**Background**

Small electronics and appliance assemblers glue by hand, and their beads vary. Line builders and distributors want a benchtop four-axis glue dispensing robot that they can fit with their own fixtures and resell. It moves a syringe needle and the work relative to each other in three directions, and turns the needle about the vertical, so that a leaning needle can follow the inside of a wall.

**Goals**

- Travel 300 x 300 x 100 mm, and 360 degrees of turn.
- Speeds of 800 mm/s across and front to back, 320 mm/s vertically, and 360 degrees/s.
- 10 kg of work with its fixture; 2 kg at the tool.
- Needle lean set by hand from upright to 45 degrees. Leaning 40 degrees or more, it reaches every point of a 150 x 100 mm area from all directions.
- Repeatability of 0.05 mm.
- A fresh syringe brings the needle back to its height.

**Constraints**

- 400 a year. Parts and labour below US$1,800 each.
- At most 650 mm wide, 650 mm deep and 750 mm high, without the mains plug; at most 40 kg, so that two people can lift it.
- Mains of 110 to 230 V, 300 W at most. Air of 0.4 to 0.6 MPa through 6 mm tube.
- Syringes have 25.4 mm barrels and Luer locks. The teach pendant has a nine-pin D-sub plug.
- Customers' fixtures use M4 screws on a 25 mm grid and two 4 mm pins 150 mm apart.
- The emergency stop cuts the glue at once and the drives within 0.5 s. Nothing may drop when power fails.
- Glue drips; it must not reach guides or drives.
- The maker has machining centres, lathes, a laser, press brakes, welding and an assembly hall. Suppliers nearby cast, forge, mould, stamp, extrude, plate, paint and make circuit boards.

## Design

**What moves, and what stands still**

The heaviest case is 10 kg of work at 800 mm/s. I can move the work front to back under a fixed bridge, or move the bridge over resting work. A moving bridge carries beam, columns, head and tool load, which I estimate at 16 kg, and needs a guide on each side. A moving table with its load comes to 11 kg on one rail. With 60 N of drive that is 5.5 m/s² against 3.8, so the table moves.

The head could hang on an arm from one column. At 390 mm reach, though, an end-loaded beam bends 34 times as much as the same beam at mid-span, 480 mm long and held at both ends. I take two columns.

They stand outside the 480 mm base, so the opening keeps the base's full width. Each is a 20 x 72 mm channel with an 8 mm web. Over the 304 mm between deck and beam, with stiff ends, the pair resists sideways sway at about 1,070 N/mm. A 60 N ramp moves the beam 0.06 mm, and only while the ramp lasts.

**One drive, three times**

A ball screw would hold height well, but at 320 mm/s a 10 mm lead needs 1,920 rpm, where a stepper has little torque left. A 20-tooth pulley of 3 mm pitch gives 60 mm a turn: 800 rpm for the two horizontal axes and 320 rpm for the vertical one. All three therefore share motor size, pulley, 15 mm steel-cord belt, clamp, tension block and 15 mm profile rail with two blocks. The cost limit argues for this, and for open-loop steppers that home on switches.

A 1.2 N m motor holds 1.2 / 0.00955, or about 125 N. I count on half of that at 800 rpm. The loaded table at 5 m/s² takes 55 N, leaves 5 N for friction and the rotor, and reaches full speed in 64 mm. With 200 steps a turn, one full step is 0.3 mm, so repeatability rests on microsteps: a lag of 0.05 mm corresponds to 32 N of friction.

A belt lets the vertical axis fall when power goes. Slide, tool and load weigh about 40 N; a spring-applied brake of 1.5 N m on the motor holds 157 N.

**Turning a leaning needle**

The syringe hangs in front of a vertical shaft, on an arc of 60 mm slot radius. One M4 screw clamps both its place on the arc and its lean. At 40 degrees, with the holder near the arc's right end, the tip lies 65.3 mm from the shaft's axis, so the field served from every direction is 300 - 2 x 65.3 = 169 mm square. I size the table to fit it, 168 x 120 mm, and set it 15 mm back on its saddle so that the front edge also comes under the needle.

A motor straight on the shaft would allow only 0.017 N m of friction for 0.05 mm at the tip. A 20:60 belt stage allows 0.15 N m, and raises the holding torque from 0.45 to 1.35 N m. About 0.8 N m is left for running at 360 degrees/s.

The tip hangs 273 mm below the lower bearing. A 12 mm shaft would give about 31 N/mm there, from its own bending. I make it 18 mm thick where the raised head hides it, which brings about 90 N/mm. If the head stalls against a fixture, 125 N at the tip puts 13.7 N m on the 10 mm spigot's shoulder: 140 MPa there and at most about 190 MPa across the keyseat. Tripled for notches, 570 MPa stays under the 750 MPa yield of tempered 42CrMo4. The lower 6002 bearing then takes 125 x 332 / 59 = 700 N. A wave washer takes the play out of both bearings, and retaining compound fixes them in that state.

The hose runs outside, so the shaft may make only one turn. A finger on it swings a dog against the slide 5 degrees past each end. A half vane on top tells the controller which way home lies.

The syringe's Luer collar stands on the holder's toe, which sets the needle's height at every swap.

**Keeping glue off the rail**

The table's rail and belt lie in a channel under a fixed cover. The saddle leaves through the gap below the cover's edges, and its risers hang 5.5 mm below the top of the channel's walls. A drip from beside the channel would have to climb to get in. Across the beam the carriage's arms reach round a front cover in the same way. Glue running off the table rail's cover can still land on the walls' level tops and creep inward, so these need a gutter.

**Making 400 a year**

Casting dies would not pay at this volume, and sand castings would still need most of the machining. Extrusion dies are cheap, and one section brings ledges, T-slots and screw bosses along. Front section, sides, columns, beam, table channel, the covers of beam and table rail, saddle, carriage and head plate are sawn from 6063 profiles. Rail seats and shoulders are milled afterwards. Aluminium also keeps the weight down: columns and side walls weigh nearly 5 kg, and the same sections in steel would take the machine from 34 to about 43 kg.

Cross members, table, slide, bearing housing and tool parts are milled from 6061. The housing's two bearing seats share one diameter, so one pass bores both. Panels, flags and the other covers are laser-cut sheet, bent where needed. The head cover gets a welded top and a welded floor; the floor is slotted so that the cover slides on past the shaft.

Motors, drivers, controller, 24 V supply, guides, belts, switches, cable chain and air parts are bought. The relay board is our own, because the stop circuit is.

**Wires, air and the stop button**

Power and control sit on the floor panel, with their sockets beside the table's channel, under two removable decks. Seven leads climb inside the left column and run on inside the beam, behind its web. Those for the head pass through a chain of 37.5 mm radius, eight times the thickest lead. The air hose runs with them and ends in a free bow long enough for stroke and turn.

One contact of the stop button drops valve and brake at once. The other has the controller ramp the axes down, which takes less than 0.2 s for the full table, and the drives lose power after 0.4 s.

**Assembly and service**

The table drive and the beam drive are built on the bench. The first is bolted onto the cross members. The second goes between the columns, and dowels square the two to each other. The covers of table rail and beam go on before the head. Head plate, slide and spindle follow, then the leads, while head, columns and base are still open. The covers of head and columns and the air box come next, the decks after them, and the tool last. For service the decks come off alone.

**Check against the brief**

- Travel and turn: met, 300 x 300 x 100 mm and 360 degrees.
- Speeds and loads: not shown yet for 10 kg and 2 kg. The table's ramp takes 55 N of an assumed 60 N, with little force to spare; the motors' torque curves at 24 V must confirm it, or the ramp comes down.
- Lean: met; the holder swivels freely. At 45 degrees, with the tilt screw in the holder's middle thread and at the arc's right end, the needle stops 0.6 mm above the bare table, so thin work needs the upper thread or a fixture that lifts it.
- All-direction area: met, 168 x 120 mm against 150 x 100, with the holder near the arc's right end; at 45 degrees the tip's radius there is 64.7 mm.
- Repeatability and needle height after a swap: to be tested.
- Size: met within 650 x 650 x 750 mm, 588 mm wide, about 554 mm deep from the stop button to the valve lead's bow, 668 mm high.
- Mass: about 34 kg, to be weighed.
- Mains: the voltage is met, as the supply takes 100 to 240 V. The fuses allow 252 W, and controller and fan add 7 W. Staying under 300 W needs a supply of 87 % efficiency, and on 110 V the 3.15 A inlet fuse carries 300 W only at a power factor of 0.87 or more; both to be measured, and the supply changed if it falls short.
- Air, syringe, pendant and fixture threads: met, with a 6 mm inlet, a 0.8 MPa valve, a 25.6 mm barrel ring, a DE-9 socket and M4 on a 25 mm grid. The two pin holes, 150 mm apart, allow only 0.02 mm of pitch error; one must become a slot.
- Stop within 0.5 s: 0.4 s by design, to be tested. The valve shuts at once; how long glue runs on while the barrel vents must be measured.
- Held without power: met, 157 N against 40 N.
- Drips: open until the gutter is drawn, then to be tested.
- Cost: not costed; parts and labour must be priced against US$1,800 before release. Shared drives, open-loop motors and profiles without casting tools serve it.

Some weak spots stay open. A 2 kg tool ramped at 8 m/s² bends the shaft 0.18 mm, so fine corners need gentler ramps. An upright syringe at the arc's crown meets the head in the top 14 mm of stroke, and its hose needs more room, so the controller must bar the top 30 mm; at the arc's right end it clears. Behind the hanger's two edges a key cannot reach the tilt screw; the hanger must end above the arc's slot, with the lower arc screw moved up. Lost steps go unnoticed until the next homing, which must come between jobs unless the motors get encoders.

design.py (build123d, millimetres) builds the pieces and their assembly, and ends with product, the parts list, where each made piece names the folder of its shop programs. Its other words: bodies: what moves as one, the first standing still; joins: how the copies of a body hold; joints: a tree, each at 0 in the pose drawn; stops: copies that meet at the end of a range; loops: pins that close a linkage; couples: gears, screws, belts and cables; followers: pushed along until they touch; cables: drawn only; order: each copy with the way it comes from, and how far; show: about six seconds of the product at work; pushed: stays until it is moved on; carries: the load of its use; yearly: how many are made in a year; spec: the ratings, loads, sizes and flows of such a product; drives: what moves each axis; tools: tool points with their payload; tolerances: datums, sizes and fits that matter, by piece. Part 1 of 4:

FILE: design.py
"""Benchtop glue dispensing robot: table Y, head X, shaft Z and R, 300 x 300 x 100 mm, 360 degrees."""
import math
from typing import NamedTuple

from build123d import *


UP, DOWN, RIGHT, LEFT, BACK, FRONT = (0, 0, 1), (0, 0, -1), (1, 0, 0), (-1, 0, 0), (0, 1, 0), (0, -1, 0)
SIDES = (-1, 1)
LEAD_IN = 0.5
CUT = Mode.SUBTRACT

# ---------------------------------------------------------------- Base
# The origin lies on the bench, under the middle of the slope's upper edge.
HALF, BASE_Z, DECK_Z = 240, 18, 115
NOSE_Y, FACE_Y, JOINT_Y = -38, -24, 10
REAR_Y = 467
SLOPE, NOSE_LOW_Z, FACE_TOP_Z = 30, 70, 56
FRONT_WALL, CAP_T = 3, 8
BOSS_Y, TOP_BOSS_Z, LOW_BOSS_Z = -4, 101, 33  # screw bosses inside the front section
BOSS_BEVEL = 3  # lets a 26 mm socket onto the switches' nuts
NOSE_PORT = (-31, 79)
SIDE_WEB, SIDE_HEAD_Z, SIDE_FOOT = 10, 105, 14
DECK_EDGE, T_SLOT_X = 218, 226.5
DECK_T, FLOOR_T, REAR_T, LEDGE_W, LEDGE_T = 2, 3, 2, 6, 4
FLOOR_Z, LEDGE_Z, SIDE_END = BASE_Z + FLOOR_T, DECK_Z - DECK_T, REAR_Y - REAR_T
CROSS_T, CROSS_WINDOWS = 15, (((-205, -66), (37, 97)), ((66, 205), (63, 97)))
MAINS_WINDOW = ((125, 207), (37, 56))  # the mains cables have it to themselves
CROSS_YS = (JOINT_Y + CROSS_T / 2, 377.5)
FOOT_X, FOOT_D = 190, 34
FOOT_YS = (CROSS_YS[0], 440)
CONTROL_X, CONTROL_PITCH, CONTROL_D = 50.5, 43, 16
STOP_KEY_W, STOP_KEY_R = 1.7, 9.8  # keyway of a 16 mm switch, IEC 60947-5-1
SOCKET_AT, SOCKET_PITCH = (-153, 38), 25  # DE-9 socket, IEC 60807-3
ROCKER_AT, ROCKER_CUT = (143, 40), (25, 19.5)

# ---------------------------------------------------------------- Electrics, all
# Every socket lies beside the Y bed, under a deck.
DRIVER_ATS = {"X": (-72, 160, 180), "Y": (-72, 295, 180), "Z": (-162, 160, 0), "R": (-162, 295, 0)}  # place and turn
CONTROLLER_AT, SUPPLY_AT, BOARD_AT, EARTH_AT = (135, 110), (80, 310), (135, 206), (175, 400)
BOARD_SIZE, BOARD_T, BOARD_HOLES, STANDOFF_H = (120, 85), 1.6, (110, 75), 10
# Sockets of the relay board: place on the board, and height.
BOARD_TERMINALS = {"supply": ((52, 16), 12), "fan": ((52, -14), 7), "stop": ((40, -35), 7), "reset": ((26, -35), 7), "controller": ((7, -35), 7),
                   "valve": ((-18, -35), 7), "brake": ((-38, -35), 7), "X": ((-52, -22), 11), "Z": ((-52, -7), 11), "Y": ((-52, 8), 11), "R": ((-52, 23), 11)}
MAINS_D, MAINS_ZS, MAINS_CLIP_YS = 6.2, (43, 51), ((110, 260), (90, 200, 310))  # H05VV-F 2 x 0.75 along the right side: from the rocker, and to it
CLIP_W, CLIP_T, CLIP_REACH = 8, 1, 8
FAN_AT, FAN_SIZE, FAN_HOLES = (105, 67), 60, 50
INLET_AT, INLET_CUT, INLET_HOLES = (185, 67), (28, 48), 40  # IEC 60320 C14
GLAND_AT, REAR_EARTH_AT, FRAME_EARTH_AT = (-190, 88), (150, 40), (217, 65)
FAN_T, INLET_T = 15, 3
VENT_PITCH, VENT_W = 8, 4

# ---------------------------------------------------------------- Gantry
COLUMN_Y, COLUMN_W, COLUMN_COVER_T = 395, 20, 3
COLUMN_WEB, COLUMN_FLANGE = 8, 7
BEAM_Z, BEAM_H, BEAM_LIP = 461, 84, 4
BEAM_TOP = BEAM_Z + BEAM_H / 2
BEAM_LIP_Y, BEAM_BACK, BEAM_BOSS, MOTOR_WINDOW_FLOOR = 409, 3, 13.5, 13
BEAM_COVER_L, BEAM_COVER_H, BEAM_COVER_T, BEAM_COVER_BEVEL = 518, 66, 4, 11
SHEET, SHEET_R = 1.5, 1.5
MOTOR_COVER_TOP = 34
CABLE_WAY_Y, LOW_WAY_Z, HIGH_WAY_Z = (442, 459.5), (46, 84), (438, 484)  # through the left column
LANES = (446.5, 451.5, 456.5)  # cables side by side in column, beam and chain

# ---------------------------------------------------------------- Belt axes
# X, Y and Z share most of their pieces. In an axis' own frame x runs toward the motor, y from the
# rail toward the belt, and z up from the floor that carries both.
AXIS_FLOOR, SEAT_H, SEAT_HALF, SHOULDER_H = 8, 4, 9.5, 2.5
RAIL_W, RAIL_H, RAIL_PITCH = 15, 12.5, 60  # EG 15 profile rail
BLOCK_TOP, BLOCK_SPACING, BLOCK_HOLES, BLOCK_THREAD = SEAT_H + 24, 50, 26, 6
BLOCK_W, DATUM_W, DATUM_H = 34, 4, 2.5  # each carriage has a rib that lies against its blocks' datum sides
END_STOP_H, END_STOP_GAP, BUFFER_T, BUFFER_H = 20, 2, 4, 7  # the buffers lie 3 beyond the travel
PILOT_PLAY = 0.05
MOTOR_SIZE, MOTOR_L, MOTOR_HOLES, MOTOR_PILOT, MOTOR_SHAFT, MOTOR_FLAT = 56.4, 56, 47.14, 38.1, 8, 0.5  # NEMA 23
BELT_Z, BELT_T, BELT_BACK = 15, 1.3, 40  # middle plane, body, and the back of the clamped run
CLAMP_L, CLAMP_T, JAW_T, CLAMP_LOW = 30, 6, 5, 2
BELT_PITCH, BELT_W, WHEEL_TEETH, TOOTH_GROOVE = 3, 15, 20, (2, 1.25)  # HTD 3M; width and depth of a groove for its teeth
TOOTH_XS = [s * (k + 0.5) * BELT_PITCH for s in SIDES for k in range(1, CLAMP_L // 2 // BELT_PITCH)]  # in the clamp plate, for the belt's two ends
TENSION_W, TENSION_T, TENSION_X, LUG_T, LUG_H, TAKE_UP = 24, 6.5, (-31, 8), 6, 21, 4
POST_X, POST_D, POST_L, JACK_Z = -17, 6, 28, 17
IDLER_W = 17
FLAG_W, FLAG_T, FLAG_FOOT, FLAG_TOE, FLAG_GAP = 8, 1, 15.5, 10, 1.5
SENSOR_X, SENSOR_W, SENSOR_H, SENSOR_HOLE_D = (-5, 22), 10, 6, 10  # flat, so that it lies under the belt's edge
SENSOR_LEAD = (SENSOR_X[1], 0, SENSOR_H / 2)
CARRIAGE_L, CARRIAGE_T = 90, 10


class BeltAxis(NamedTuple):
    place: Location
    travel: float
    pose: float  # the carriage, from the middle of its travel
    rail: float
    idler: float
    pulley: float
    clamp: float  # on the carriage
    flag: Location  # on the carriage
    toe: float  # of the flag, which covers its switch from home to the nearer end
    home: float
    motor_turn: float

    @property
    def wheel_d(self):
        return wheel_diameter(WHEEL_TEETH, BELT_PITCH)

    @property
    def loop(self):
        return BELT_BACK - BELT_T - self.wheel_d / 2

    @property
    def carriage(self):
        return self.place * Pos(self.pose, 0, 0)

    @property
    def limits(self):
        return [-self.travel / 2 - self.pose, self.travel / 2 - self.pose]

    @property
    def sensor(self):
        return Pos(self.home + self.flag.position.X + self.toe - FLAG_TOE / 2, self.flag.position.Y, 0)

    @property
    def end_stops(self):
        return [Rot(0, 0, turn) * Pos(self.rail / 2 + END_STOP_GAP + RAIL_W / 2, 0, SEAT_H) for turn in (180, 0)]


def wheel_diameter(teeth, pitch):
    """Over the teeth of an HTD 3M or GT2 pulley."""
    return round(teeth * pitch / math.pi - 0.254 * pitch, 2)


def frame(origin, x, z):
    return Plane(origin, x_dir=x, z_dir=z).location


# ---------------------------------------------------------------- Y housing and table
BED_W, BED_WALL, BED_FLOOR_Z, BED_TOP_Z = 104, 4, 100, 126.5
BED_END, Y_MIDDLE, Y_RAIL_X = 463, 243, 14
BED_PORT, COVER_PORT = (39, 123), (47.5, 138)
Y_COVER_Z, Y_COVER_T, Y_PLATE_T = (135, 141), 2, 2
SADDLE_W, RISER_T, RISER_Z = 121, 7, (121, 150)
SADDLE_T = 6
TABLE_W, TABLE_D, TABLE_T = 168, 120, 8
TABLE_SET_BACK = (TABLE_D - CARRIAGE_L) / 2  # so that its front edge gets under the needle at every R
TABLE_GRID, TABLE_DOWEL_X = 25, 75  # fixture holes

# ---------------------------------------------------------------- Head
HEAD_X, HEAD_W, HEAD_Z, HEAD_R, SHAFT_OFFSET = -63.5, 100, (397, 668), 9, 20
HEAD_Y = (252, 363)
HEAD_SCREW_ZS = (408, 478, 548, 618)
X_FLOOR_Y, X_RAIL_Z, ARM_T = 435, 441, 7.5
CARRIAGE_Z = (415.5, 502.5)
PLATE_W, PLATE_Z = HEAD_W - 2 * SHEET - 0.4, (HEAD_Z[0] + 2, HEAD_Z[1] - 2)
Z_RAIL_X, Z_MIDDLE, Z_TRAVEL = 15, 540, 100
Z_HOME_DROP = 30  # Z homes so far under its top: there an upright syringe at the arc's crown and its hose turn under the head
SLIDE_W, SLIDE_X = 94, (-65, 45)
SHELF_T = 8
LOOM_HOLE, LOOM_D = (38, 648), 14  # cable hole in the back plate
R_LEAD_DS, TIE_W = (4.5, 3), 3.6  # the leads of R's motor and home switch run through it as one bundle
BUNDLE_D = sum(R_LEAD_DS)
SLEEVE_D, SLEEVE_L = BUNDLE_D + 2, 6  # of the grommet in that hole
BRAKE_D, BRAKE_L = 52, 38  # on the Z motor's back
HOSE_D, HOSE_OUT_Z = 4, 602
HOSE_CLIP_ATS = ((-38, 516), (-2, 507), (38, 507))  # behind the back plate

Y_AXIS = BeltAxis(frame((Y_RAIL_X, Y_MIDDLE, BED_FLOOR_Z), BACK, UP), 300, -30, 400, -191, 173, -8, Pos(-6, 27.5, BLOCK_TOP), FLAG_TOE, -150, 90)
# The shaft, not the head, runs equally far to both sides, so the tool turns clear of both columns.
X_AXIS = Y_AXIS._replace(place=frame((SHAFT_OFFSET, X_FLOOR_Y, X_RAIL_Z), RIGHT, FRONT), pose=HEAD_X - SHAFT_OFFSET, motor_turn=0)
Z_AXIS = BeltAxis(frame((HEAD_X + Z_RAIL_X, HEAD_Y[1] - AXIS_FLOOR, Z_MIDDLE), UP, FRONT), Z_TRAVEL, Z_TRAVEL / 2, 200, -100, 96, 4,
                  Pos(-44, -24, BLOCK_TOP), FLAG_TOE + Z_HOME_DROP, Z_TRAVEL / 2 - Z_HOME_DROP, 90)
AXES = {"Y": Y_AXIS, "X": X_AXIS, "Z": Z_AXIS}

# ---------------------------------------------------------------- R spindle
# Its frame stands on the shaft's axis, at the underside of the housing.
SHAFT_D, SHAFT_X, TOOL_Z = 12, HEAD_X - SHAFT_OFFSET, 357
SHAFT_REACH, SPINDLE_Z = 35, 525  # from the slide's face
SHAFT_Y = HEAD_Y[1] - AXIS_FLOOR - BLOCK_TOP - CARRIAGE_T - SHAFT_REACH
SPINDLE = Pos(SHAFT_X, SHAFT_Y, SPINDLE_Z)
HOUSING_W, HOUSING_H, FLANGE_W, FLANGE_T, LIP_H, LIP_D = 38, 74, 54, 8, 3, 28
JOURNAL_D, BEARING_D, BEARING_W, BEARING_SPAN = 15, 32, 9, 59  # 6002
BEARING_SEAT = BEARING_D + 0.02  # retaining compound fills the gap, and sets with the bearings preloaded
COLLAR_D, COLLAR_Z = 18, -125  # the shaft is thicker where the raised head hides it
BEARING_ZS = (LIP_H, LIP_H + BEARING_SPAN)
WAVE_Z, WAVE_H = BEARING_ZS[1] + BEARING_W, 1  # the washer preloads both bearings through their inner rings
R_PLATE_T, R_CENTRES, R_TEETH, R_BELT_W = 6, 44.2, (20, 60), 6  # GT2 belt of 172 mm
R_MOTOR_SIZE, R_MOTOR_L, R_MOTOR_HOLES, R_MOTOR_PILOT, R_MOTOR_SHAFT = 42.3, 48, 31, 22, 5  # NEMA 17
# A finger on the shaft swings a dog aside until its heel meets the slide: R stops 5 degrees past each end of its turn
FINGER_Z, FINGER_T, FINGER_R, FINGER_W = HOUSING_H + R_PLATE_T + 0.5, 3, 14, 4
DOG_Y, DOG_T, DOG_W, DOG_HUB, DOG_PIN, DOG_PLAY, DOG_SWING = 28, 3, 7, 11.5, 5, 0.3, 19
DOG_NOSE, DOG_TIP_R = 22.5, 1  # a wedge, whose tip the finger picks up with its flank when it comes round again
DOG_HEEL = (SHAFT_REACH - DOG_Y - DOG_W / 2) / math.sin(math.radians(DOG_SWING))
R_PULLEY_Z, R_PULLEY_H, HUB_H = FINGER_Z + FINGER_T, 16, 7
DISC_Z, DISC_D, DISC_REACH = R_PULLEY_Z + R_PULLEY_H, 34, 27
R_HOME = 10  # the disc's vane darkens the switch from here to +180, which tells R the way home
R_SENSOR_W, R_SENSOR_HOLES, R_SENSOR_LEAD = 13.4, 19, (3, 4.6, 8)
LEAD_CLIP_Z = 104  # on the slide, above the motor's plug
SHAFT_TOP, RELIEF_D, RELIEF_W, SHAFT_FLAT, FLAT_Z = DISC_Z + 10, 10.4, 2.5, 5, FINGER_Z - 1  # M12 x 1 end with a flat
JOURNAL_TOP, SPACER_BORE, SPACER_CHAMFER = WAVE_Z + 6, JOURNAL_D + 0.1, 0.3
BEARING_SPACER_L, PULLEY_SPACER_L = BEARING_SPAN - BEARING_W, FINGER_Z - WAVE_Z

# ---------------------------------------------------------------- Tool
TOOL_TURN = -5
TOOL = Pos(SHAFT_X, SHAFT_Y, TOOL_Z) * Rot(0, 0, TOOL_TURN)
GRIP_W, GRIP_H, GRIP_Y, HANGER_T, HANGER_L = 34, 12, (-28, 16), 6, 44
SPARE_HOLE = (13, -17.5)
SPIGOT_D, SPIGOT_L, SPIGOT_Z = 10, GRIP_H - 0.5, TOOL_Z + GRIP_H - SPINDLE_Z  # the clamp is drawn up against the shaft's shoulder
KEY_W, KEY_L, KEY_SEAT, KEY_WAY = 3, 8, 1.8, 1.4  # DIN 6885 A
KEY = frame((0, KEY_SEAT - SPIGOT_D / 2, SPIGOT_Z - SPIGOT_L / 2), UP, FRONT)  # on the shaft
SLIT, GRIP_BORE, KEY_WAY_W = 2, SPIGOT_D + 0.02, KEY_W + 0.02
ARC_EDGES, ARC_END, ARC_T = ((47, -47), (73, -42)), 70, 8  # each edge's radius and first angle, and the angle where both end
SLOT_R, SLOT_ANGLES, SLOT_W = 60, (-38, 64), 4.3
GROOVE_W, GROOVE_DEPTH = 8.4, 3.2  # the tilt screw's head runs in it, past the hanger
KEY_SLOT_ANGLES = (-2, 20)  # a hex key reaches that screw through the hanger
ARC_HOLE_R, ARC_HOLE_ANGLES = 52.3, (16, 27, 38)
ARC = TOOL * frame((-9, GRIP_Y[0] - ARC_T, -91.5), RIGHT, FRONT)
HOLDER_ANGLE, TILT = 60, 40
HOLDER_W, HOLDER_TIP_W, HOLDER_Y, HOLDER_T = 44, 12, (-40, 39), 6
RING_T, RING_H, RING_FACE, TOE_T, TOE_H, TOE_D, TOE_BEVEL = 8, 48, 32, 7, 36, 7.8, 2
HOLDER_HOLES, SPARE_PIVOT_Y, PIN_HOLE_Y, PIN_HOLE_D = ((16, 22), (16, 10), (12, -4)), 15, 8.5, 2
RELIEF_PAD = (12, 0.5)  # a recess round the tilt screw, so that the holder grips the arc far from it
BARREL_D, BARREL_BORE, LUER_D = 25.4, 22.6, 10.5  # the diameters and Luer lock of 30 and 50 cc barrels; this one holds 25 cc
# The barrel stands as far off the holder's back as the arc off the shaft. On the arc's front, as here, the needle is 64 ahead of the
# shaft; screwed to the arc's rear face, the same holder puts the needle's tip on the R axis, at leans from 50 degrees.
BARREL_Z = -GRIP_Y[0]
BARREL_Y, NEEDLE_Y = (-21, 60), -47


def polar(radius, angle):
    """A point of the arc bracket, by its angle from the vertical."""
    return radius * math.sin(math.radians(angle)), radius * math.cos(math.radians(angle))


HOLDER = ARC * Pos(*polar(SLOT_R, HOLDER_ANGLE), 0) * Rot(0, 0, -TILT)
SYRINGE = HOLDER * frame((0, 0, BARREL_Z), RIGHT, BACK)

# ---------------------------------------------------------------- Cable chain
LINK_PITCH, LINK_H, LINKS, CHAIN_R, CHAIN_START = 20, 18, 28, 37.5, -192
LINK_W, LINK_WALL, CHAIN_Y = 36, 5, 449
CHAIN_Z, CHAIN_END, ANCHOR_L = BEAM_TOP + LINK_H / 2, HEAD_X + 15, 26
LYING_LINKS = 12  # these never leave the beam
CHAIN_SLOT = ((CHAIN_START - 24, CHAIN_START), (443.5, 460.5))  # in the beam's top
SHELF_Z = CHAIN_Z + 2 * CHAIN_R - LINK_H / 2
HOOD_BACK, HOOD_LOW = REAR_Y + 4, SHELF_Z - SHELF_T

# ---------------------------------------------------------------- Air box
BOX_W, BOX_Z = 61.5, (350, 504.5)
BOX_X = (-HALF - COLUMN_W - COLUMN_COVER_T - BOX_W, -HALF - COLUMN_W - COLUMN_COVER_T)
DIAL_X, REGULATOR_Z, GAUGE_Z, VENTURI_Z, AIR_INLET_AT = -293, 394.5, 439, 478, (-283, 438)
GROMMET_AT, OUTLET_Z, VALVE_T = (-293, 455), 478, 20

# ---------------------------------------------------------------- Screws and dowels
CAP, BUTTON, SUNK, PAN, GRUB = "ISO4762", "ISO7380", "ISO10642", "ISO7045", "ISO4026"
PITCH = {3: 0.5, 4: 0.7, 5: 0.8, 6: 1.0}
CLEARANCE = {3: 3.4, 4: 4.5, 5: 5.5, 6: 6.6}
COUNTERBORE = {3: 6.2, 4: 8.0, 5: 9.5, 6: 11.0}
CLINCH_HOLE, STANDOFF_HOLE, STUD_HOLE = {3: 4.2, 4: 5.4, 6: 8.7}, 4.2, 4  # self-clinching nuts, M3 standoff, M4 stud
DOWEL_D, DOWEL_L, DOWEL_FIT, WASHER_T = 4, 12, 0.02, 0.5  # ISO 2338 m6
DOWEL_TIGHT, DOWEL_FREE, POST_TIGHT = DOWEL_D - DOWEL_FIT, DOWEL_D + DOWEL_FIT, POST_D - DOWEL_FIT
DOWEL_DEPTH, DOWEL_SLOT = DOWEL_L / 2 + 2, (DOWEL_D + 1.2, DOWEL_D + 2 * DOWEL_FIT)  # the slot takes the second pin of each pair


class Fixing(NamedTuple):
    """Like screws: standard, thread, length, the thickness that they clamp, and the seats of their heads."""
    kind: str
    d: int
    length: float
    grip: float
    seats: list

    def on(self, *places):
        return self._replace(seats=[place * seat for place in places for seat in self.seats])

    def side(self, sign):
        return self._replace(seats=[seat for seat in self.seats if seat.position.X * sign > 0])

    @property
    def name(self):
        return f"{self.kind} M{self.d}x{self.length}"


def facing(way, points):
    return [Plane(point, z_dir=way).location for point in points]


def both_sides(x, spots):
    """Seats that face outward at -x and +x."""
    return [seat for s in SIDES for seat in facing((s, 0, 0), [(s * x, y, z) for y, z in spots])]


def square(pitch, z, centre=(0, 0)):
    return [(centre[0] + i * pitch / 2, centre[1] + j * pitch / 2, z) for i in SIDES for j in SIDES]


COLUMN_OUT = HALF + COLUMN_W
FLANGE_YS = (COLUMN_Y + 4, REAR_Y - 4)
BEAM_PORTS = [(y, BEAM_Z + s * 34) for y in (437, 454) for s in SIDES]

# Base
CROSS_SCREWS = Fixing(CAP, 6, 16, 3.5, both_sides(HALF - SIDE_WEB + 3.5, [(y, z) for y in CROSS_YS for z in (45, 85)]))
FRONT_SCREWS = Fixing(CAP, 5, 20, 12, facing(BACK, [(s * x, JOINT_Y + 12, z) for s in SIDES for x, z in ((85, 106.5), (190, 106.5), (140, 27.5))]))
CAP_SCREWS = Fixing(SUNK, 4, 16, CAP_T, both_sides(HALF, [(3, 108), (3, 25.5), NOSE_PORT]))
DECK_SCREWS = Fixing(SUNK, 3, 8, DECK_T, facing(UP, [(s * x, y, DECK_Z) for s in SIDES for y in CROSS_YS for x in (68, 203)]))
FLOOR_SIDE_SCREWS = Fixing(BUTTON, 4, 8, FLOOR_T, facing(DOWN, [(s * 223, y, BASE_Z) for s in SIDES for y in (70, 250, 430)]))
FLOOR_CROSS_SCREWS = FLOOR_SIDE_SCREWS._replace(seats=facing(DOWN, [(s * 100, y, BASE_Z) for s in SIDES for y in CROSS_YS]))
FOOT_STUDS = Fixing(CAP, 6, 12, FLOOR_T, facing(DOWN, [(s * FOOT_X, y, BASE_Z) for y in FOOT_YS for s in SIDES]))
REAR_SCREWS = Fixing(BUTTON, 4, 8, REAR_T, facing(BACK, [(s * (HALF - SIDE_WEB / 2), REAR_Y, z) for s in SIDES for z in (26, 104)]))
BED_SCREWS = Fixing(CAP, 4, 12, 3.8, facing(UP, [(s * 29.5, y, BED_FLOOR_Z - AXIS_FLOOR + 3.8) for y in CROSS_YS for s in SIDES]))
DRIVER_SCREWS = Fixing(BUTTON, 3, 6, 3, facing(UP, [(0, s * 56, 3) for s in SIDES]))
CONTROLLER_SCREWS = DRIVER_SCREWS._replace(seats=facing(UP, [(i * 74, j * 40, 3) for i in SIDES for j in SIDES]))
SUPPLY_SCREWS = Fixing(BUTTON, 4, 6, FLOOR_T, facing(DOWN, [(i * 25, j * 75, -FLOOR_T) for i in SIDES for j in SIDES]))
BOARD_SCREWS = Fixing(BUTTON, 3, 6, BOARD_T, facing(UP, [(i * BOARD_HOLES[0] / 2, j * BOARD_HOLES[1] / 2, BOARD_T) for i in SIDES for j in SIDES]))
FAN_SCREWS = Fixing(BUTTON, 4, 25, REAR_T + FAN_T, facing(DOWN, square(FAN_HOLES, -REAR_T)))
INLET_SCREWS = Fixing(BUTTON, 3, 10, INLET_T + REAR_T, facing(UP, [(s * INLET_HOLES / 2, 0, INLET_T) for s in SIDES]))
EARTH_SCREWS = Fixing(BUTTON, 4, 8, WASHER_T, facing(BACK, [(FRAME_EARTH_AT[0], JOINT_Y + CROSS_T + WASHER_T, FRAME_EARTH_AT[1])]))
CLIP_SCREWS = Fixing(BUTTON, 3, 6, 2 * CLIP_T, facing(UP, [(0, CLIP_REACH, 2 * CLIP_T)]))
CROSS_DOWELS = {s: facing((s, 0, 0), [(s * (HALF - SIDE_WEB), y, 65) for y in CROSS_YS]) for s in SIDES}
BED_DOWELS = facing(UP, [(-4, y, BED_FLOOR_Z - AXIS_FLOOR) for y in CROSS_YS])
# Gantry
COLUMN_FOOT_SCREWS = Fixing(CAP, 6, 14, 5, both_sides(HALF + 5, [(y, z) for y in (410, 452) for z in (36, 94)]))
COLUMN_TOP_SCREWS = COLUMN_FOOT_SCREWS._replace(seats=both_sides(HALF + 5, BEAM_PORTS))
COLUMN_FOOT_DOWELS = {s: facing((s, 0, 0), [(s * HALF, 431, z) for z in (36, 94)]) for s in SIDES}
COLUMN_TOP_DOWELS = {s: facing((s, 0, 0), [(s * HALF, 438.5, z) for z in (448, 485)]) for s in SIDES}
COLUMN_COVER_SCREWS = Fixing(SUNK, 3, 8, COLUMN_COVER_T, both_sides(COLUMN_OUT + COLUMN_COVER_T, [(y, z) for y in FLANGE_YS for z in (40, 250, 462)]))
COLUMN_CAP_SCREWS = Fixing(BUTTON, 3, 6, SHEET, facing(UP, [(3.5, y - (COLUMN_Y + REAR_Y) / 2, SHEET) for y in FLANGE_YS]))
BEAM_COVER_SCREWS = Fixing(PAN, 3, 10, BEAM_COVER_T, facing(FRONT, [(i * 255, COLUMN_Y - BEAM_COVER_T, BEAM_Z + 1 + j * 13) for i in SIDES for j in SIDES]))
MOTOR_COVER_SCREWS = Fixing(BUTTON, 3, 6, SHEET, facing(UP, [(i * 43, j * 18, SHEET) for i in SIDES for j in SIDES]))
ANCHOR_SCREWS = Fixing(BUTTON, 3, 8, 2, facing(UP, [(x, 439.5 - CHAIN_Y, 2 - LINK_H / 2) for x in (-21, -13)]))
CHAIN_END_SCREWS = Fixing(BUTTON, 3, 8, 2, facing(DOWN, [(x, 439.5 - CHAIN_Y, LINK_H / 2 - 2) for x in (13, 21)]))
# Belt axes
MOTOR_SCREWS = Fixing(CAP, 4, 12, 5, facing(DOWN, square(MOTOR_HOLES, -5)))
BLOCK_SCREWS = Fixing(CAP, 4, 10, 6, facing(UP, [(i * BLOCK_SPACING / 2, j * BLOCK_HOLES / 2, BLOCK_TOP + 6) for i in SIDES for j in SIDES]))
CLAMP_SCREWS = Fixing(CAP, 3, 12, 6, facing(UP, [(s * 9, BELT_BACK + CLAMP_T / 2, BLOCK_TOP + 6) for s in SIDES]))
JAW_SCREWS = Fixing(BUTTON, 3, 12, CLAMP_T + BELT_T, facing(BACK, [(0, BELT_BACK + CLAMP_T, BELT_Z + s * 9.8) for s in SIDES]))
TENSION_SCREWS = Fixing(BUTTON, 4, 12, TENSION_T, facing(UP, [(POST_X, s * 7.5, TENSION_T) for s in SIDES]))
JACK_END = POST_X - POST_D / 2 - 12
JACK_SCREWS = Fixing(GRUB, 4, 12, TENSION_X[0] - JACK_END, facing(LEFT, [(JACK_END, 0, JACK_Z)]))
END_STOP_SCREWS = Fixing(BUTTON, 6, 30, END_STOP_H, facing(UP, [(0, 0, END_STOP_H)]))
IDLER_SCREWS = Fixing(BUTTON, 5, 22, IDLER_W, facing(UP, [(0, 0, TENSION_T + IDLER_W)]))
FLAG_SCREWS = Fixing(BUTTON, 3, 6, FLAG_T, facing(DOWN, [(x, 0, -FLAG_T) for x in (-12, -5.5)]))
SENSOR_SCREWS = Fixing(BUTTON, 3, 8, 4, facing(UP, [(x, 0, 4) for x in (9, 16)]))
# Y housing and table
Y_PLATE_SCREWS = Fixing(PAN, 4, 10, Y_PLATE_T, facing(UP, [(s * BED_PORT[0], BED_PORT[1] - DECK_Z, Y_PLATE_T) for s in SIDES]))
Y_COVER_SCREWS = Fixing(PAN, 3, 10, Y_PLATE_T, facing(UP, [(s * COVER_PORT[0], COVER_PORT[1] - DECK_Z, Y_PLATE_T) for s in SIDES]))
TABLE_SCREWS = Fixing(CAP, 4, 12, 3.8, facing(UP, [(i * (SADDLE_W - RISER_T) / 2, j * 25, 3.8) for i in SIDES for j in SIDES]))
TABLE_DOWELS = facing(UP, [(s * (SADDLE_W - RISER_T) / 2, 0, 0) for s in SIDES])
# Head
ARM_ZS = [z - s * ARM_T / 2 for s, z in zip(SIDES, CARRIAGE_Z)]
PLATE_SCREWS = Fixing(CAP, 4, 12, 3.8, facing(FRONT, [(HEAD_X + s * 38, HEAD_Y[1] - 3.8, z) for s in SIDES for z in ARM_ZS]))
PLATE_DOWELS = facing(FRONT, [(HEAD_X - s * 12, HEAD_Y[1], z) for s, z in zip(SIDES, ARM_ZS)])
HEAD_SCREWS = Fixing(BUTTON, 3, 6, (HEAD_W - PLATE_W) / 2, both_sides(HEAD_W / 2, [(HEAD_Y[1] - AXIS_FLOOR / 2, z) for z in HEAD_SCREW_ZS])).on(Pos(HEAD_X, 0, 0))
SHELF_SCREWS = Fixing(CAP, 4, 12, 3.8, facing(FRONT, [(HEAD_X + x, HEAD_Y[1] - 3.8, SHELF_Z - SHELF_T / 2) for x in (-40, -3, 41)]))
HOOD_SCREWS = HEAD_SCREWS._replace(seats=both_sides(HEAD_W / 2, [(y, SHELF_Z - SHELF_T / 2) for y in (385, 424)])).on(Pos(HEAD_X, 0, 0))
HOUSING_SCREWS = Fixing(CAP, 4, 16, FLANGE_T, facing(FRONT, [(s * 23, SHAFT_REACH - FLANGE_T, z) for s in SIDES for z in (17, 65)]))
HOUSING_DOWELS = facing(FRONT, [(s * 11, SHAFT_REACH, z) for s, z in zip(SIDES, (10, 50))])
R_SENSOR_SCREWS = Fixing(BUTTON, 3, 8, 3, facing(UP, [(s * R_SENSOR_HOLES / 2, 0, 3) for s in SIDES]))
R_PLATE_SCREWS = Fixing(CAP, 3, 10, 2.8, facing(UP, square(29, HOUSING_H + 2.8)))
R_MOTOR_SCREWS = Fixing(CAP, 3, 10, R_PLATE_T, facing(UP, square(R_MOTOR_HOLES, HOUSING_H + R_PLATE_T, (R_CENTRES, 0))))
# Tool
PINCH_SCREWS = Fixing(CAP, 4, 20, 9 + SLIT / 2, facing(LEFT, [(-9, 10, GRIP_H / 2)]))
SHAFT_END_SCREWS = Fixing(BUTTON, 4, 8, 1 + GRIP_H - SPIGOT_L, facing(DOWN, [(0, 0, -1)]))
ARC_SCREWS = Fixing(CAP, 3, 10, 4.8, facing(UP, [(*polar(r, a), 4.8 - ARC_T) for r, a in ((67.7, 1), (67.7, 19.5), (ARC_HOLE_R, 5))]))
PIVOT_SCREWS = Fixing(BUTTON, 4, 16, ARC_T - GROOVE_DEPTH + WASHER_T, facing(DOWN, [(0, 0, GROOVE_DEPTH - ARC_T - WASHER_T)]))
BARREL_SCREWS = Fixing(GRUB, 4, 6, 0, facing(UP, [(0, HOLDER_Y[1] - RING_T / 2, BARREL_Z + BARREL_D / 2 + 6)]))
TOE_SCREWS = Fixing(GRUB, 3, 4, 0, facing(UP, [(0, HOLDER_Y[0] + TOE_T / 2, BARREL_Z + 3.8 + 4)]))
# Air box
BOX_SCREWS = Fixing(BUTTON, 4, 8, SHEET, facing(LEFT, [(BOX_X[1] - SHEET, 418, z) for z in (362, 494)]))
VALVE_SCREWS = Fixing(CAP, 3, 25, WASHER_T + VALVE_T + SHEET, facing(LEFT, [(BOX_X[1] - SHEET - VALVE_T - WASHER_T, 450.5, OUTLET_Z + s * 10) for s in SIDES]))
LID_SCREWS = Fixing(BUTTON, 3, 6, SHEET, [seat for way, z in zip((DOWN, UP), BOX_Z) for seat in facing(way, [(BOX_X[0] + 9.5, y, z) for y in (408, 454)])])

# ---------------------------------------------------------------- Places that several pieces share
SLOPE_FACE = Pos(0, NOSE_Y / 2, DECK_Z + NOSE_Y / 2 * math.tan(math.radians(SLOPE))) * Rot(SLOPE, 0, 0)
CONTROLS = [SLOPE_FACE * Pos(CONTROL_X + k * CONTROL_PITCH, 0, 0) for k in range(4)]
BUTTONS, STOP = [CONTROLS[0], CONTROLS[1], CONTROLS[3]], CONTROLS[2]
SOCKET, ROCKER = (frame((x, FACE_Y, z), RIGHT, FRONT) for x, z in (SOCKET_AT, ROCKER_AT))
DRIVERS = {name: Pos(x, y, FLOOR_Z) * Rot(0, 0, turn) for name, (x, y, turn) in DRIVER_ATS.items()}
CONTROLLER, SUPPLY, BOARD = Pos(*CONTROLLER_AT, FLOOR_Z), Pos(*SUPPLY_AT, FLOOR_Z) * Rot(0, 0, 90), Pos(*BOARD_AT, BASE_Z + STANDOFF_H)
STANDOFFS = [Pos(BOARD_AT[0] + seat.position.X, BOARD_AT[1] + seat.position.Y, BASE_Z) for seat in BOARD_SCREWS.seats]
FAN = frame((FAN_AT[0], SIDE_END, FAN_AT[1]), RIGHT, FRONT)
INLET, GLAND = (frame((x, REAR_Y, z), LEFT, BACK) for x, z in (INLET_AT, GLAND_AT))
EARTH_STUDS = [Pos(*EARTH_AT, BASE_Z), frame((REAR_EARTH_AT[0], REAR_Y, REAR_EARTH_AT[1]), RIGHT, FRONT)]
MAINS_CLIPS = [frame((HALF - SIDE_WEB, y, z), along, LEFT) for along, z, ys in zip((BACK, FRONT), MAINS_ZS, MAINS_CLIP_YS) for y in ys]
HOSE_CLIPS = [frame((HEAD_X + x, HEAD_Y[1], z), LEFT, BACK) for x, z in HOSE_CLIP_ATS]
LOOM = Z_AXIS.place * Pos(LOOM_HOLE[1] - Z_MIDDLE, Z_RAIL_X - LOOM_HOLE[0], 0)
COLUMN_CAPS = [Pos(s * (COLUMN_OUT + COLUMN_COVER_T + HALF) / 2, (COLUMN_Y + REAR_Y) / 2, BEAM_TOP) * Rot(0, 0, 90 - s * 90) for s in SIDES]
Y_PLATES = [frame((0, JOINT_Y, DECK_Z), RIGHT, FRONT), frame((0, BED_END, DECK_Z), LEFT, BACK)]
TABLE = Pos(0, Y_MIDDLE + Y_AXIS.pose + TABLE_SET_BACK, RISER_Z[1])
MOTOR_COVER = frame((SHAFT_OFFSET + X_AXIS.pulley - 4, REAR_Y, BEAM_Z + 8), LEFT, BACK)
ANCHOR, CHAIN_HEAD = Pos(CHAIN_START, CHAIN_Y, CHAIN_Z), Pos(CHAIN_END, CHAIN_Y, CHAIN_Z + 2 * CHAIN_R) * Rot(0, 180, 0)
R_MOTOR = SPINDLE * Pos(R_CENTRES, 0, HOUSING_H)
DOG = SPINDLE * Pos(0, DOG_Y, HOUSING_H + R_PLATE_T)
R_SENSOR = SPINDLE * frame((0, SHAFT_REACH, DISC_Z + FLAG_T / 2), RIGHT, FRONT)
LEAD_CLIP = SPINDLE * frame((R_CENTRES, SHAFT_REACH, LEAD_CLIP_Z), DOWN, FRONT)
REGULATOR, GAUGE, VENTURI = (frame((DIAL_X, COLUMN_Y, z), RIGHT, FRONT) for z in (REGULATOR_Z, GAUGE_Z, VENTURI_Z))
AIR_INLET, GROMMET = Pos(*AIR_INLET_AT, BOX_Z[1]), Pos(*GROMMET_AT, BOX_Z[0])
VALVE = Pos(BOX_X[1] - SHEET, LANES[2], OUTLET_Z)


def motor_place(axis):
    return Pos(axis.pulley, axis.loop, -AXIS_FLOOR) * Rot(0, 0, axis.motor_turn)


def idler_place(axis):
    return Pos(axis.idler, axis.loop, 0)


def rail_screws(axis):
    count = int(axis.rail // RAIL_PITCH) + 1
    return Fixing(CAP, 4, 16, 7.2, facing(UP, [((k - (count - 1) / 2) * RAIL_PITCH, 0, SEAT_H + 7.2) for k in range(count)]))


def chain_pins(x=0.0):
    """The pins (x, z) of the cable chain with the head moved by x: along the beam, round the bend, and back."""
    def laid(bend):
        def at(run):
            turn = (run - bend + CHAIN_START) / CHAIN_R
            if turn < 0:
                return CHAIN_START + run, CHAIN_Z
            if turn < math.pi:
                return bend + CHAIN_R * math.sin(turn), CHAIN_Z + CHAIN_R * (1 - math.cos(turn))
            return bend - (turn - math.pi) * CHAIN_R, CHAIN_Z + 2 * CHAIN_R

        pins, run = [at(0)], 0
        for _ in range(LINKS):
            run += LINK_PITCH
            for _ in range(5):
                run += LINK_PITCH - math.dist(at(run), pins[-1])
            pins.append(at(run))
        return pins

    bend = 0
    for _ in range(8):
        bend += (CHAIN_END + x - laid(bend)[-1][0]) / 2
    return laid(bend)


def link_angles(x=0.0):
    pins = chain_pins(x)
    return [math.degrees(math.atan2(abs(b[1] - a[1]), b[0] - a[0])) for a, b in zip(pins, pins[1:])]


def link_bends(x=0.0):
    angles = link_angles(x)
    return [b - a for a, b in zip([0] + angles, angles)]


# ================================================================ Features
def block(x, y, z, mode=Mode.ADD):
    """A box between two values on each axis; one number is a size about the origin."""
    spans = [sorted(v) if isinstance(v, (tuple, list)) else (-v / 2, v / 2) for v in (x, y, z)]
    with Locations(tuple((a + b) / 2 for a, b in spans)):
        Box(*(b - a for a, b in spans), mode=mode)


def rod(d, z, places=((0, 0),), mode=Mode.ADD):
    """Cylinders from z[0] to z[1] along the z of each place."""
    with Locations(*places), Locations((0, 0, (z[0] + z[1]) / 2)):
        Cylinder(d / 2, abs(z[1] - z[0]), mode=mode)


def drill(places, d, depth):
    rod(d, (-depth, 0), places, CUT)


def prism(sketch, z, plane=Plane.XY, mode=Mode.ADD):
    """The sketch, extruded from z[0] to z[1] along the plane's normal."""
    extrude(plane.offset(z[0]) * sketch, z[1] - z[0], dir=plane.z_dir, mode=mode)


def turned(corners, mode=Mode.ADD):
    """A body of revolution about z through corners (r, z)."""
    revolve(Plane.XZ * profile(corners), Axis.Z, mode=mode)


def profile(corners, *holes):
    """A sketch through corners (x, y); a third number rounds that corner."""
    with BuildSketch() as sketch:
        Polygon(*[corner[:2] for corner in corners], align=None)
        for x, y, radius in (corner for corner in corners if len(corner) == 3):
            fillet(sketch.vertices().sort_by_distance((x, y, 0))[0], radius)
        for hole in holes:
            add(hole, mode=CUT)
    return sketch.sketch


def mirrored(corners, about=0):
    """The right half of an outline, completed by its left half."""
    return [(about + x, *rest) for x, *rest in corners] + [(about - x, *rest) for x, *rest in corners[::-1]]


def window(x, y, radius):
    """A rounded rectangle between two values on each axis; one number is a size about the origin."""
    (x0, x1), (y0, y1) = [sorted(v) if isinstance(v, (tuple, list)) else (-v / 2, v / 2) for v in (x, y)]
    with BuildSketch() as sketch, Locations(((x0 + x1) / 2, (y0 + y1) / 2)):
        RectangleRounded(x1 - x0, y1 - y0, radius)
    return sketch.sketch


def slots(points, length, width, angle=0):
    with BuildSketch() as sketch, Locations(*[tuple(point)[:2] for point in points]):
        SlotOverall(length, width, rotation=angle)
    return sketch.sketch


def polygon(across, sides, angle=0):
    with BuildSketch() as sketch:
        RegularPolygon(across / 2, sides, major_radius=False, rotation=angle)
    return sketch.sketch


def bent(corners, thickness=SHEET, radius=SHEET_R):
    """The section of a bent sheet whose middle runs through the corners."""
    with BuildSketch() as sketch:
        with BuildLine():
            FilletPolyline(*corners, radius=radius + thickness / 2)
        trace(line_width=thickness)
    return sketch.sketch


def pass_holes(fixing, sunk=0.0):
    """Clearance holes, with a counterbore of that depth or the countersink for their heads."""
    drill(fixing.seats, CLEARANCE[fixing.d], fixing.grip)
    if sunk:
        rod(COUNTERBORE[fixing.d], (0, sunk), fixing.seats, CUT)
    if fixing.kind == SUNK:
        with Locations(*fixing.seats):
            Cone(0, 1.12 * fixing.d, 1.12 * fixing.d, align=(Align.CENTER, Align.CENTER, Align.MAX), mode=CUT)


def tap_holes(fixing, through=0.0):
    """Tapped holes: through that thickness, or blind with room for the tap."""
    mouths, pitch = [seat * Pos(0, 0, -fixing.grip) for seat in fixing.seats], PITCH[fixing.d]
    thread = through or math.ceil(2 * (fixing.length - fixing.grip + 1.5 * pitch)) / 2
    drill(mouths, fixing.d, thread)
    if not through:
        drill(mouths, fixing.d - pitch, thread + 2 * pitch)


def clinch_holes(fixing, thickness):
    drill([seat * Pos(0, 0, -fixing.grip) for seat in fixing.seats], CLINCH_HOLE[fixing.d], thickness)


def tight_dowels(places, through=DOWEL_DEPTH):
    drill(places, DOWEL_TIGHT, through)


def dowel_slot(pair):
    """Round the second pin of a pair, pointing at the first."""
    first = (pair[1].inverse() * pair[0]).position
    return slots([(0, 0)], *DOWEL_SLOT, math.degrees(math.atan2(first.Y, first.X)))


def free_dowels(pair, through=DOWEL_DEPTH):
    """A reamed hole and a slot, so that the pins' pitch is free."""
    rod(DOWEL_FREE, (0, through), pair[:1], CUT)
    prism(dowel_slot(pair), (0, through), Plane(pair[1]), CUT)


def seen_from(place, places):
    return [place.inverse() * other for other in places]


# ================================================================ Base
def front_outline():
    nose_z = DECK_Z + NOSE_Y * math.tan(math.radians(SLOPE))
    return [(JOINT_Y, BASE_Z), (JOINT_Y, DECK_Z), (0, DECK_Z, 4), (NOSE_Y, nose_z, 5), (NOSE_Y, NOSE_LOW_Z, 10), (FACE_Y, FACE_TOP_Z, 8), (FACE_Y, BASE_Z, 1)]


def front_section():
    lean, wall, (port_y, port_z) = math.tan(math.radians(SLOPE)), FRONT_WALL, NOSE_PORT
    under = DECK_Z - wall / math.cos(math.radians(SLOPE))
    knee = (port_y + 5, NOSE_LOW_Z + NOSE_Y - port_y - 5 + wall * math.sqrt(2))
    inside = [(JOINT_Y, LOW_BOSS_Z, 1), (BOSS_Y, LOW_BOSS_Z, 1), (BOSS_Y, BASE_Z + 4, 1), (FACE_Y + wall, BASE_Z + 4, 2),
              (FACE_Y + wall, knee[1] + knee[0] - FACE_Y - wall, 10), (NOSE_Y + 4, NOSE_LOW_Z + wall * math.sqrt(2) - 4, 2), (NOSE_Y + 4, port_z - 4.5),
              (port_y + 4.5, port_z - 4.5, 3), (port_y + 4.5, port_z + 4.5, 3), (NOSE_Y + wall, port_z + 4.5, 1), (NOSE_Y + wall, under + (NOSE_Y + wall) * lean, 2),
              (BOSS_Y, under + BOSS_Y * lean), (BOSS_Y, TOP_BOSS_Z + BOSS_BEVEL / lean, 1), (BOSS_Y + BOSS_BEVEL, TOP_BOSS_Z, 1), (JOINT_Y, TOP_BOSS_Z, 1)]
    outline = front_outline()
    return profile(outline[1:] + outline[:1] + inside)


def stop_keyway(play=0.0):
    return slots([(0, STOP_KEY_R / 2)], STOP_KEY_R - play, STOP_KEY_W - play, 90)


def make_front_section():
    with BuildPart() as part:
        prism(front_section(), (CAP_T - HALF, HALF - CAP_T), Plane.YZ)
        drill(CONTROLS, CONTROL_D + 0.2, FRONT_WALL + 0.5)
        prism(stop_keyway(), (-FRONT_WALL - 0.5, 0), Plane(STOP), CUT)
        prism(window(*ROCKER_CUT, 2), (-FRONT_WALL, 0), Plane(ROCKER), CUT)
        prism(socket_shape(1), (-FRONT_WALL, 0), Plane(SOCKET), CUT)
        drill([SOCKET * Pos(s * SOCKET_PITCH / 2, 0, 0) for s in SIDES], 3.2, FRONT_WALL)
        tap_holes(FRONT_SCREWS)
        tap_holes(CAP_SCREWS)
    return part.part


def make_right_cap():
    with BuildPart() as part:
        prism(profile(front_outline()), (HALF - CAP_T, HALF), Plane.YZ)
        pass_holes(CAP_SCREWS.side(1))
    return part.part


def make_left_cap():
    return mirror(make_right_cap(), Plane.YZ)


def side_section(s):
    web, mouth, room = HALF - SIDE_WEB, 2.25, 4  # T-slot for M4 nuts
    corners = [(HALF, BASE_Z, 0.5), (HALF, DECK_Z, 1), (T_SLOT_X + mouth, DECK_Z), (T_SLOT_X + mouth, DECK_Z - 2), (T_SLOT_X + room, DECK_Z - 2),
               (T_SLOT_X + room, DECK_Z - 5.5), (T_SLOT_X - room, DECK_Z - 5.5), (T_SLOT_X - room, DECK_Z - 2), (T_SLOT_X - mouth, DECK_Z - 2),
               (T_SLOT_X - mouth, DECK_Z), (DECK_EDGE, DECK_Z), (DECK_EDGE, LEDGE_Z), (DECK_EDGE - LEDGE_W, LEDGE_Z), (DECK_EDGE - LEDGE_W, SIDE_HEAD_Z, 2),
               (web, SIDE_HEAD_Z), (web, FLOOR_Z + 6), (web - SIDE_FOOT, FLOOR_Z + 6, 1), (web - SIDE_FOOT, FLOOR_Z), (web, FLOOR_Z), (web, BASE_Z)]
    return profile([(s * x, *rest) for x, *rest in corners])


def base_side(s):
    with BuildPart() as part:
        prism(side_section(s), (-SIDE_END, -JOINT_Y), Plane.XZ)
        pass_holes(CROSS_SCREWS.side(s), SIDE_WEB - CROSS_SCREWS.grip)
        tap_holes(COLUMN_FOOT_SCREWS.side(s), SIDE_WEB)
        tight_dowels(COLUMN_FOOT_DOWELS[s], SIDE_WEB)
        free_dowels(CROSS_DOWELS[s], SIDE_WEB)
        tap_holes(FLOOR_SIDE_SCREWS.side(s), 6)
        tap_holes(REAR_SCREWS.side(s))
        if s < 0:
            prism(window(CABLE_WAY_Y, LOW_WAY_Z, 5), (-HALF, SIDE_WEB - HALF), Plane.YZ, CUT)
        else:
            tap_holes(CLIP_SCREWS.on(*MAINS_CLIPS))
    return part.part


def make_left_side():
    return base_side(-1)


def make_right_side():
    return base_side(1)


def make_cross_member():
    """Front and rear alike; its origin lies on the bench under its middle."""
    end, bed, floor, play = HALF - SIDE_WEB, BED_W / 2 + 0.1, BED_FLOOR_Z - AXIS_FLOOR, 0.5
    here = Pos(0, -CROSS_YS[0], 0)
    outline = mirrored([(end - SIDE_FOOT - 4, FLOOR_Z), (end - SIDE_FOOT - 4, FLOOR_Z + 10, 6.5), (end, FLOOR_Z + 10), (end, SIDE_HEAD_Z - 4),
                        (DECK_EDGE - LEDGE_W - 4, SIDE_HEAD_Z - 4, 6.5), (DECK_EDGE - LEDGE_W - 4, LEDGE_Z), (bed + LEDGE_W + play, LEDGE_Z),
                        (bed + LEDGE_W + play, floor, 6.5)])
    with BuildPart() as part:
        prism(profile(outline, window(*MAINS_WINDOW, 6.5), *[window(*opening, 10) for opening in CROSS_WINDOWS]), (-CROSS_T / 2, CROSS_T / 2), Plane.XZ)
        pass_holes(FRONT_SCREWS.on(here), CROSS_T - FRONT_SCREWS.grip)
        tap_holes(EARTH_SCREWS.on(here))
        tight_dowels([here * pair[0] for pair in (*CROSS_DOWELS.values(), BED_DOWELS)])
        for fixing in (CROSS_SCREWS, DECK_SCREWS, FLOOR_CROSS_SCREWS, FOOT_STUDS, BED_SCREWS):
            tap_holes(fixing._replace(seats=[seat for seat in fixing.seats if seat.position.Y < CROSS_YS[0] + 1]).on(here))
    return part.part


def make_right_deck():
    inner, outer, gap = BED_W / 2 + 0.2, DECK_EDGE - 0.2, 0.2
    with BuildPart() as part:
        block((inner, outer), (JOINT_Y + gap, SIDE_END - gap), (LEDGE_Z, DECK_Z))
        pass_holes(DECK_SCREWS.side(1))
    return part.part


def make_left_deck():
    return mirror(make_right_deck(), Plane.YZ)

def make_floor_panel():
    with BuildPart() as part:
        prism(window(2 * (HALF - SIDE_WEB) - 0.6, (JOINT_Y + 0.3, SIDE_END - 0.3), 2), (BASE_Z, FLOOR_Z))
        prism(slots([(k * 2 * VENT_PITCH - 168, 62) for k in range(10)], 44, VENT_W, 90), (BASE_Z, FLOOR_Z), mode=CUT)
        for fixing in (FLOOR_SIDE_SCREWS, FLOOR_CROSS_SCREWS, SUPPLY_SCREWS.on(SUPPLY), FOOT_STUDS._replace(seats=FOOT_STUDS.seats[:2])):
            pass_holes(fixing)
        for fixing in (DRIVER_SCREWS.on(*DRIVERS.values()), CONTROLLER_SCREWS.on(CONTROLLER)):
            tap_holes(fixing, FLOOR_T)
        drill(FOOT_STUDS.seats[2:], CLINCH_HOLE[FOOT_STUDS.d], FLOOR_T)
        rod(STANDOFF_HOLE, (0, FLOOR_T), STANDOFFS, CUT)
        rod(STUD_HOLE, (0, FLOOR_T), EARTH_STUDS[:1], CUT)
    return part.part


def make_rear_panel():
    reach = FAN_SIZE / 2 - 3
    with BuildPart() as part:
        prism(window(2 * HALF, (BASE_Z, DECK_Z), 1), (-REAR_Y, -SIDE_END), Plane.XZ)
        for x in (k * VENT_PITCH for k in range(-3, 4)):
            prism(slots([(x, 0)], round(2 * math.sqrt(reach ** 2 - x ** 2)), VENT_W, 90), (-REAR_T, 0), Plane(FAN), CUT)
        prism(window(*INLET_CUT, 2), (-REAR_T, 0), Plane(INLET), CUT)
        drill([GLAND], 12.2, REAR_T)
        rod(STUD_HOLE, (0, REAR_T), EARTH_STUDS[1:], CUT)
        for fixing in (REAR_SCREWS, FAN_SCREWS.on(FAN), INLET_SCREWS.on(INLET)):
            pass_holes(fixing)
    return part.part


def make_relay_board():  # stop circuit, drive fuse, switches of valve and brake, and terminals
    with BuildPart() as part:
        prism(window(*BOARD_SIZE, 2), (0, BOARD_T))
        drill(BOARD_SCREWS.seats, 3.2, BOARD_T)
    return part.part


# ================================================================ Gantry
def column_section(s):
    web, front, rear = HALF + COLUMN_WEB, COLUMN_Y + COLUMN_FLANGE, REAR_Y - COLUMN_FLANGE
    corners = [(HALF, COLUMN_Y, 1), (COLUMN_OUT, COLUMN_Y, 0.5), (COLUMN_OUT, front), (web, front), (web, rear), (COLUMN_OUT, rear), (COLUMN_OUT, REAR_Y, 0.5), (HALF, REAR_Y, 1)]
    return profile([(s * x, *rest) for x, *rest in corners])


def column(s):
    with BuildPart() as part:
        prism(column_section(s), (BASE_Z, BEAM_TOP))
        for fixing in (COLUMN_FOOT_SCREWS, COLUMN_TOP_SCREWS):
            pass_holes(fixing.side(s), COLUMN_WEB - fixing.grip)
        for pair in (COLUMN_FOOT_DOWELS[s], COLUMN_TOP_DOWELS[s]):
            free_dowels(pair, COLUMN_WEB)
        tap_holes(COLUMN_COVER_SCREWS.side(s))
        tap_holes(COLUMN_CAP_SCREWS.on(*COLUMN_CAPS).side(s))
        tap_holes(BEAM_COVER_SCREWS.side(s), COLUMN_FLANGE)
        for way in (LOW_WAY_Z, HIGH_WAY_Z) if s < 0 else ():
            prism(window(CABLE_WAY_Y, way, 3.5), (-HALF - COLUMN_WEB, -HALF), Plane.YZ, CUT)
    return part.part


def make_left_column():
    return column(-1)


def make_right_column():
    return column(1)


def column_cover(s):
    with BuildPart() as part:
        block((s * COLUMN_OUT, s * (COLUMN_OUT + COLUMN_COVER_T)), (COLUMN_Y, REAR_Y), (BASE_Z, BEAM_TOP))
        pass_holes(COLUMN_COVER_SCREWS.side(s))
        if s < 0:  # the air box hangs here
            clinch_holes(BOX_SCREWS, COLUMN_COVER_T)
            tap_holes(VALVE_SCREWS, COLUMN_COVER_T)
            drill(facing(LEFT, [(BOX_X[1], LANES[2], OUTLET_Z)]), 7, COLUMN_COVER_T)
    return part.part


def make_left_column_cover():
    return column_cover(-1)


def make_right_column_cover():
    return column_cover(1)


def make_column_cap():
    with BuildPart() as part:
        prism(window(COLUMN_W + COLUMN_COVER_T, REAR_Y - COLUMN_Y, 1), (0, SHEET))
        pass_holes(COLUMN_CAP_SCREWS)
    return part.part


def rail_seat(stock=0.0):
    """The rib that carries the rail, from the belt's side to the shoulder; stock is left on it to be milled."""
    return [(SEAT_HALF, 0), (SEAT_HALF, SEAT_H + stock), (-RAIL_W / 2 + stock, SEAT_H + stock), (-RAIL_W / 2 + stock, SEAT_H + SHOULDER_H), (-SEAT_HALF - 1, SEAT_H + SHOULDER_H)]


def axis_holes(axis):
    """What each belt axis needs in its floor: rail, end stops, motor, tension block and home sensor."""
    tap_holes(rail_screws(axis), SEAT_H + AXIS_FLOOR)
    tap_holes(END_STOP_SCREWS.on(*axis.end_stops), SEAT_H + AXIS_FLOOR)
    drill([motor_place(axis) * Pos(0, 0, AXIS_FLOOR + SEAT_H)], MOTOR_PILOT + PILOT_PLAY, AXIS_FLOOR + SEAT_H)
    tap_holes(MOTOR_SCREWS.on(motor_place(axis)), AXIS_FLOOR + SEAT_H)
    tap_holes(TENSION_SCREWS.on(idler_place(axis)), AXIS_FLOOR)
    drill([idler_place(axis) * Pos(POST_X, 0, 0)], POST_TIGHT, AXIS_FLOOR)
    tap_holes(SENSOR_SCREWS.on(axis.sensor), AXIS_FLOOR)


def sensor_hole(axis):
    return axis.sensor * Pos(SENSOR_X[1] + 12, 0, 0)


def beam_section(stock=0.0):
    low, high = BEAM_Z - BEAM_H / 2 - X_RAIL_Z, BEAM_TOP - X_RAIL_Z
    lip, back, boss = X_FLOOR_Y - BEAM_LIP_Y, X_FLOOR_Y - REAR_Y, BEAM_BOSS
    inner, port = back + BEAM_BACK, X_FLOOR_Y - BEAM_PORTS[2][0] + 5.5
    room = [(low + BEAM_LIP, -AXIS_FLOOR), (high - BEAM_LIP, -AXIS_FLOOR), (high - BEAM_LIP, port), (high - boss, port, 2), (high - boss, inner, 1),
            (low + boss, inner, 1), (low + boss, port, 2), (low + BEAM_LIP, port)]
    return profile([(low, back, 1), (high, back, 1), (high, lip, 1), (high - BEAM_LIP, lip, 1), (high - BEAM_LIP, SEAT_H, 1), (high - boss, SEAT_H), (high - boss, 0),
                    *rail_seat(stock)[:-1], (low + BEAM_LIP, SEAT_H + SHOULDER_H), (low + BEAM_LIP, lip, 1), (low, lip, 1)], profile(room))


def motor_window():  # in the beam's back
    reach = MOTOR_SIZE / 2 + 0.25
    return window((X_AXIS.pulley - reach - 8, X_AXIS.pulley + reach), (X_AXIS.loop - reach, X_AXIS.loop + reach), 4.5)


def make_beam():
    here, axis = X_AXIS.place.inverse(), X_AXIS
    with BuildPart() as part:
        prism(beam_section(), (-HALF - SHAFT_OFFSET, HALF - SHAFT_OFFSET), Plane.YZ)
        prism(motor_window(), (X_FLOOR_Y - REAR_Y, -MOTOR_WINDOW_FLOOR), mode=CUT)
        prism(window(*CHAIN_SLOT, 4.5), (BEAM_TOP - BEAM_BOSS - 0.5, BEAM_TOP), Plane(here), CUT)
        axis_holes(axis)
        drill([sensor_hole(axis)], SENSOR_HOLE_D, AXIS_FLOOR)
        tap_holes(COLUMN_TOP_SCREWS.on(here))
        tight_dowels(seen_from(axis.place, COLUMN_TOP_DOWELS[-1] + COLUMN_TOP_DOWELS[1]))
        tap_holes(ANCHOR_SCREWS.on(here * ANCHOR))
        tap_holes(MOTOR_COVER_SCREWS.on(here * MOTOR_COVER), BEAM_BACK)
    return part.part


def beam_cover_section():
    half, front = BEAM_COVER_H / 2, COLUMN_Y - BEAM_COVER_T
    return profile([(COLUMN_Y, BEAM_Z - half), (COLUMN_Y, BEAM_Z + half), (COLUMN_Y - 2, BEAM_Z + half, 1), (front, BEAM_Z + half - BEAM_COVER_BEVEL),
                    (front, BEAM_Z - half + BEAM_COVER_BEVEL), (COLUMN_Y - 2, BEAM_Z - half, 1)])


def make_beam_cover():
    with BuildPart() as part:
        prism(beam_cover_section(), (-BEAM_COVER_L / 2, BEAM_COVER_L / 2), Plane.YZ)
        pass_holes(BEAM_COVER_SCREWS)
    return part.part


def make_motor_cover():  # over the X motor, behind the beam
    x, y, top, ear, corner = 35.25, 32.25, MOTOR_COVER_TOP, 48, SHEET_R + SHEET / 2
    with BuildPart() as part:
        prism(bent([(-ear, SHEET / 2), (-x, SHEET / 2), (-x, top), (x, top), (x, SHEET / 2), (ear, SHEET / 2)]), (corner - y, y - corner), Plane.XZ)
        prism(bent([(-y, 0.5), (-y, top), (y, top), (y, 0.5)]), (corner - x, x - corner), Plane.YZ)
        prism(slots([(k * VENT_PITCH, 0) for k in range(-2, 3)], 36, VENT_W, 90), (top - SHEET, top + SHEET), mode=CUT)
        pass_holes(MOTOR_COVER_SCREWS)
    return part.part
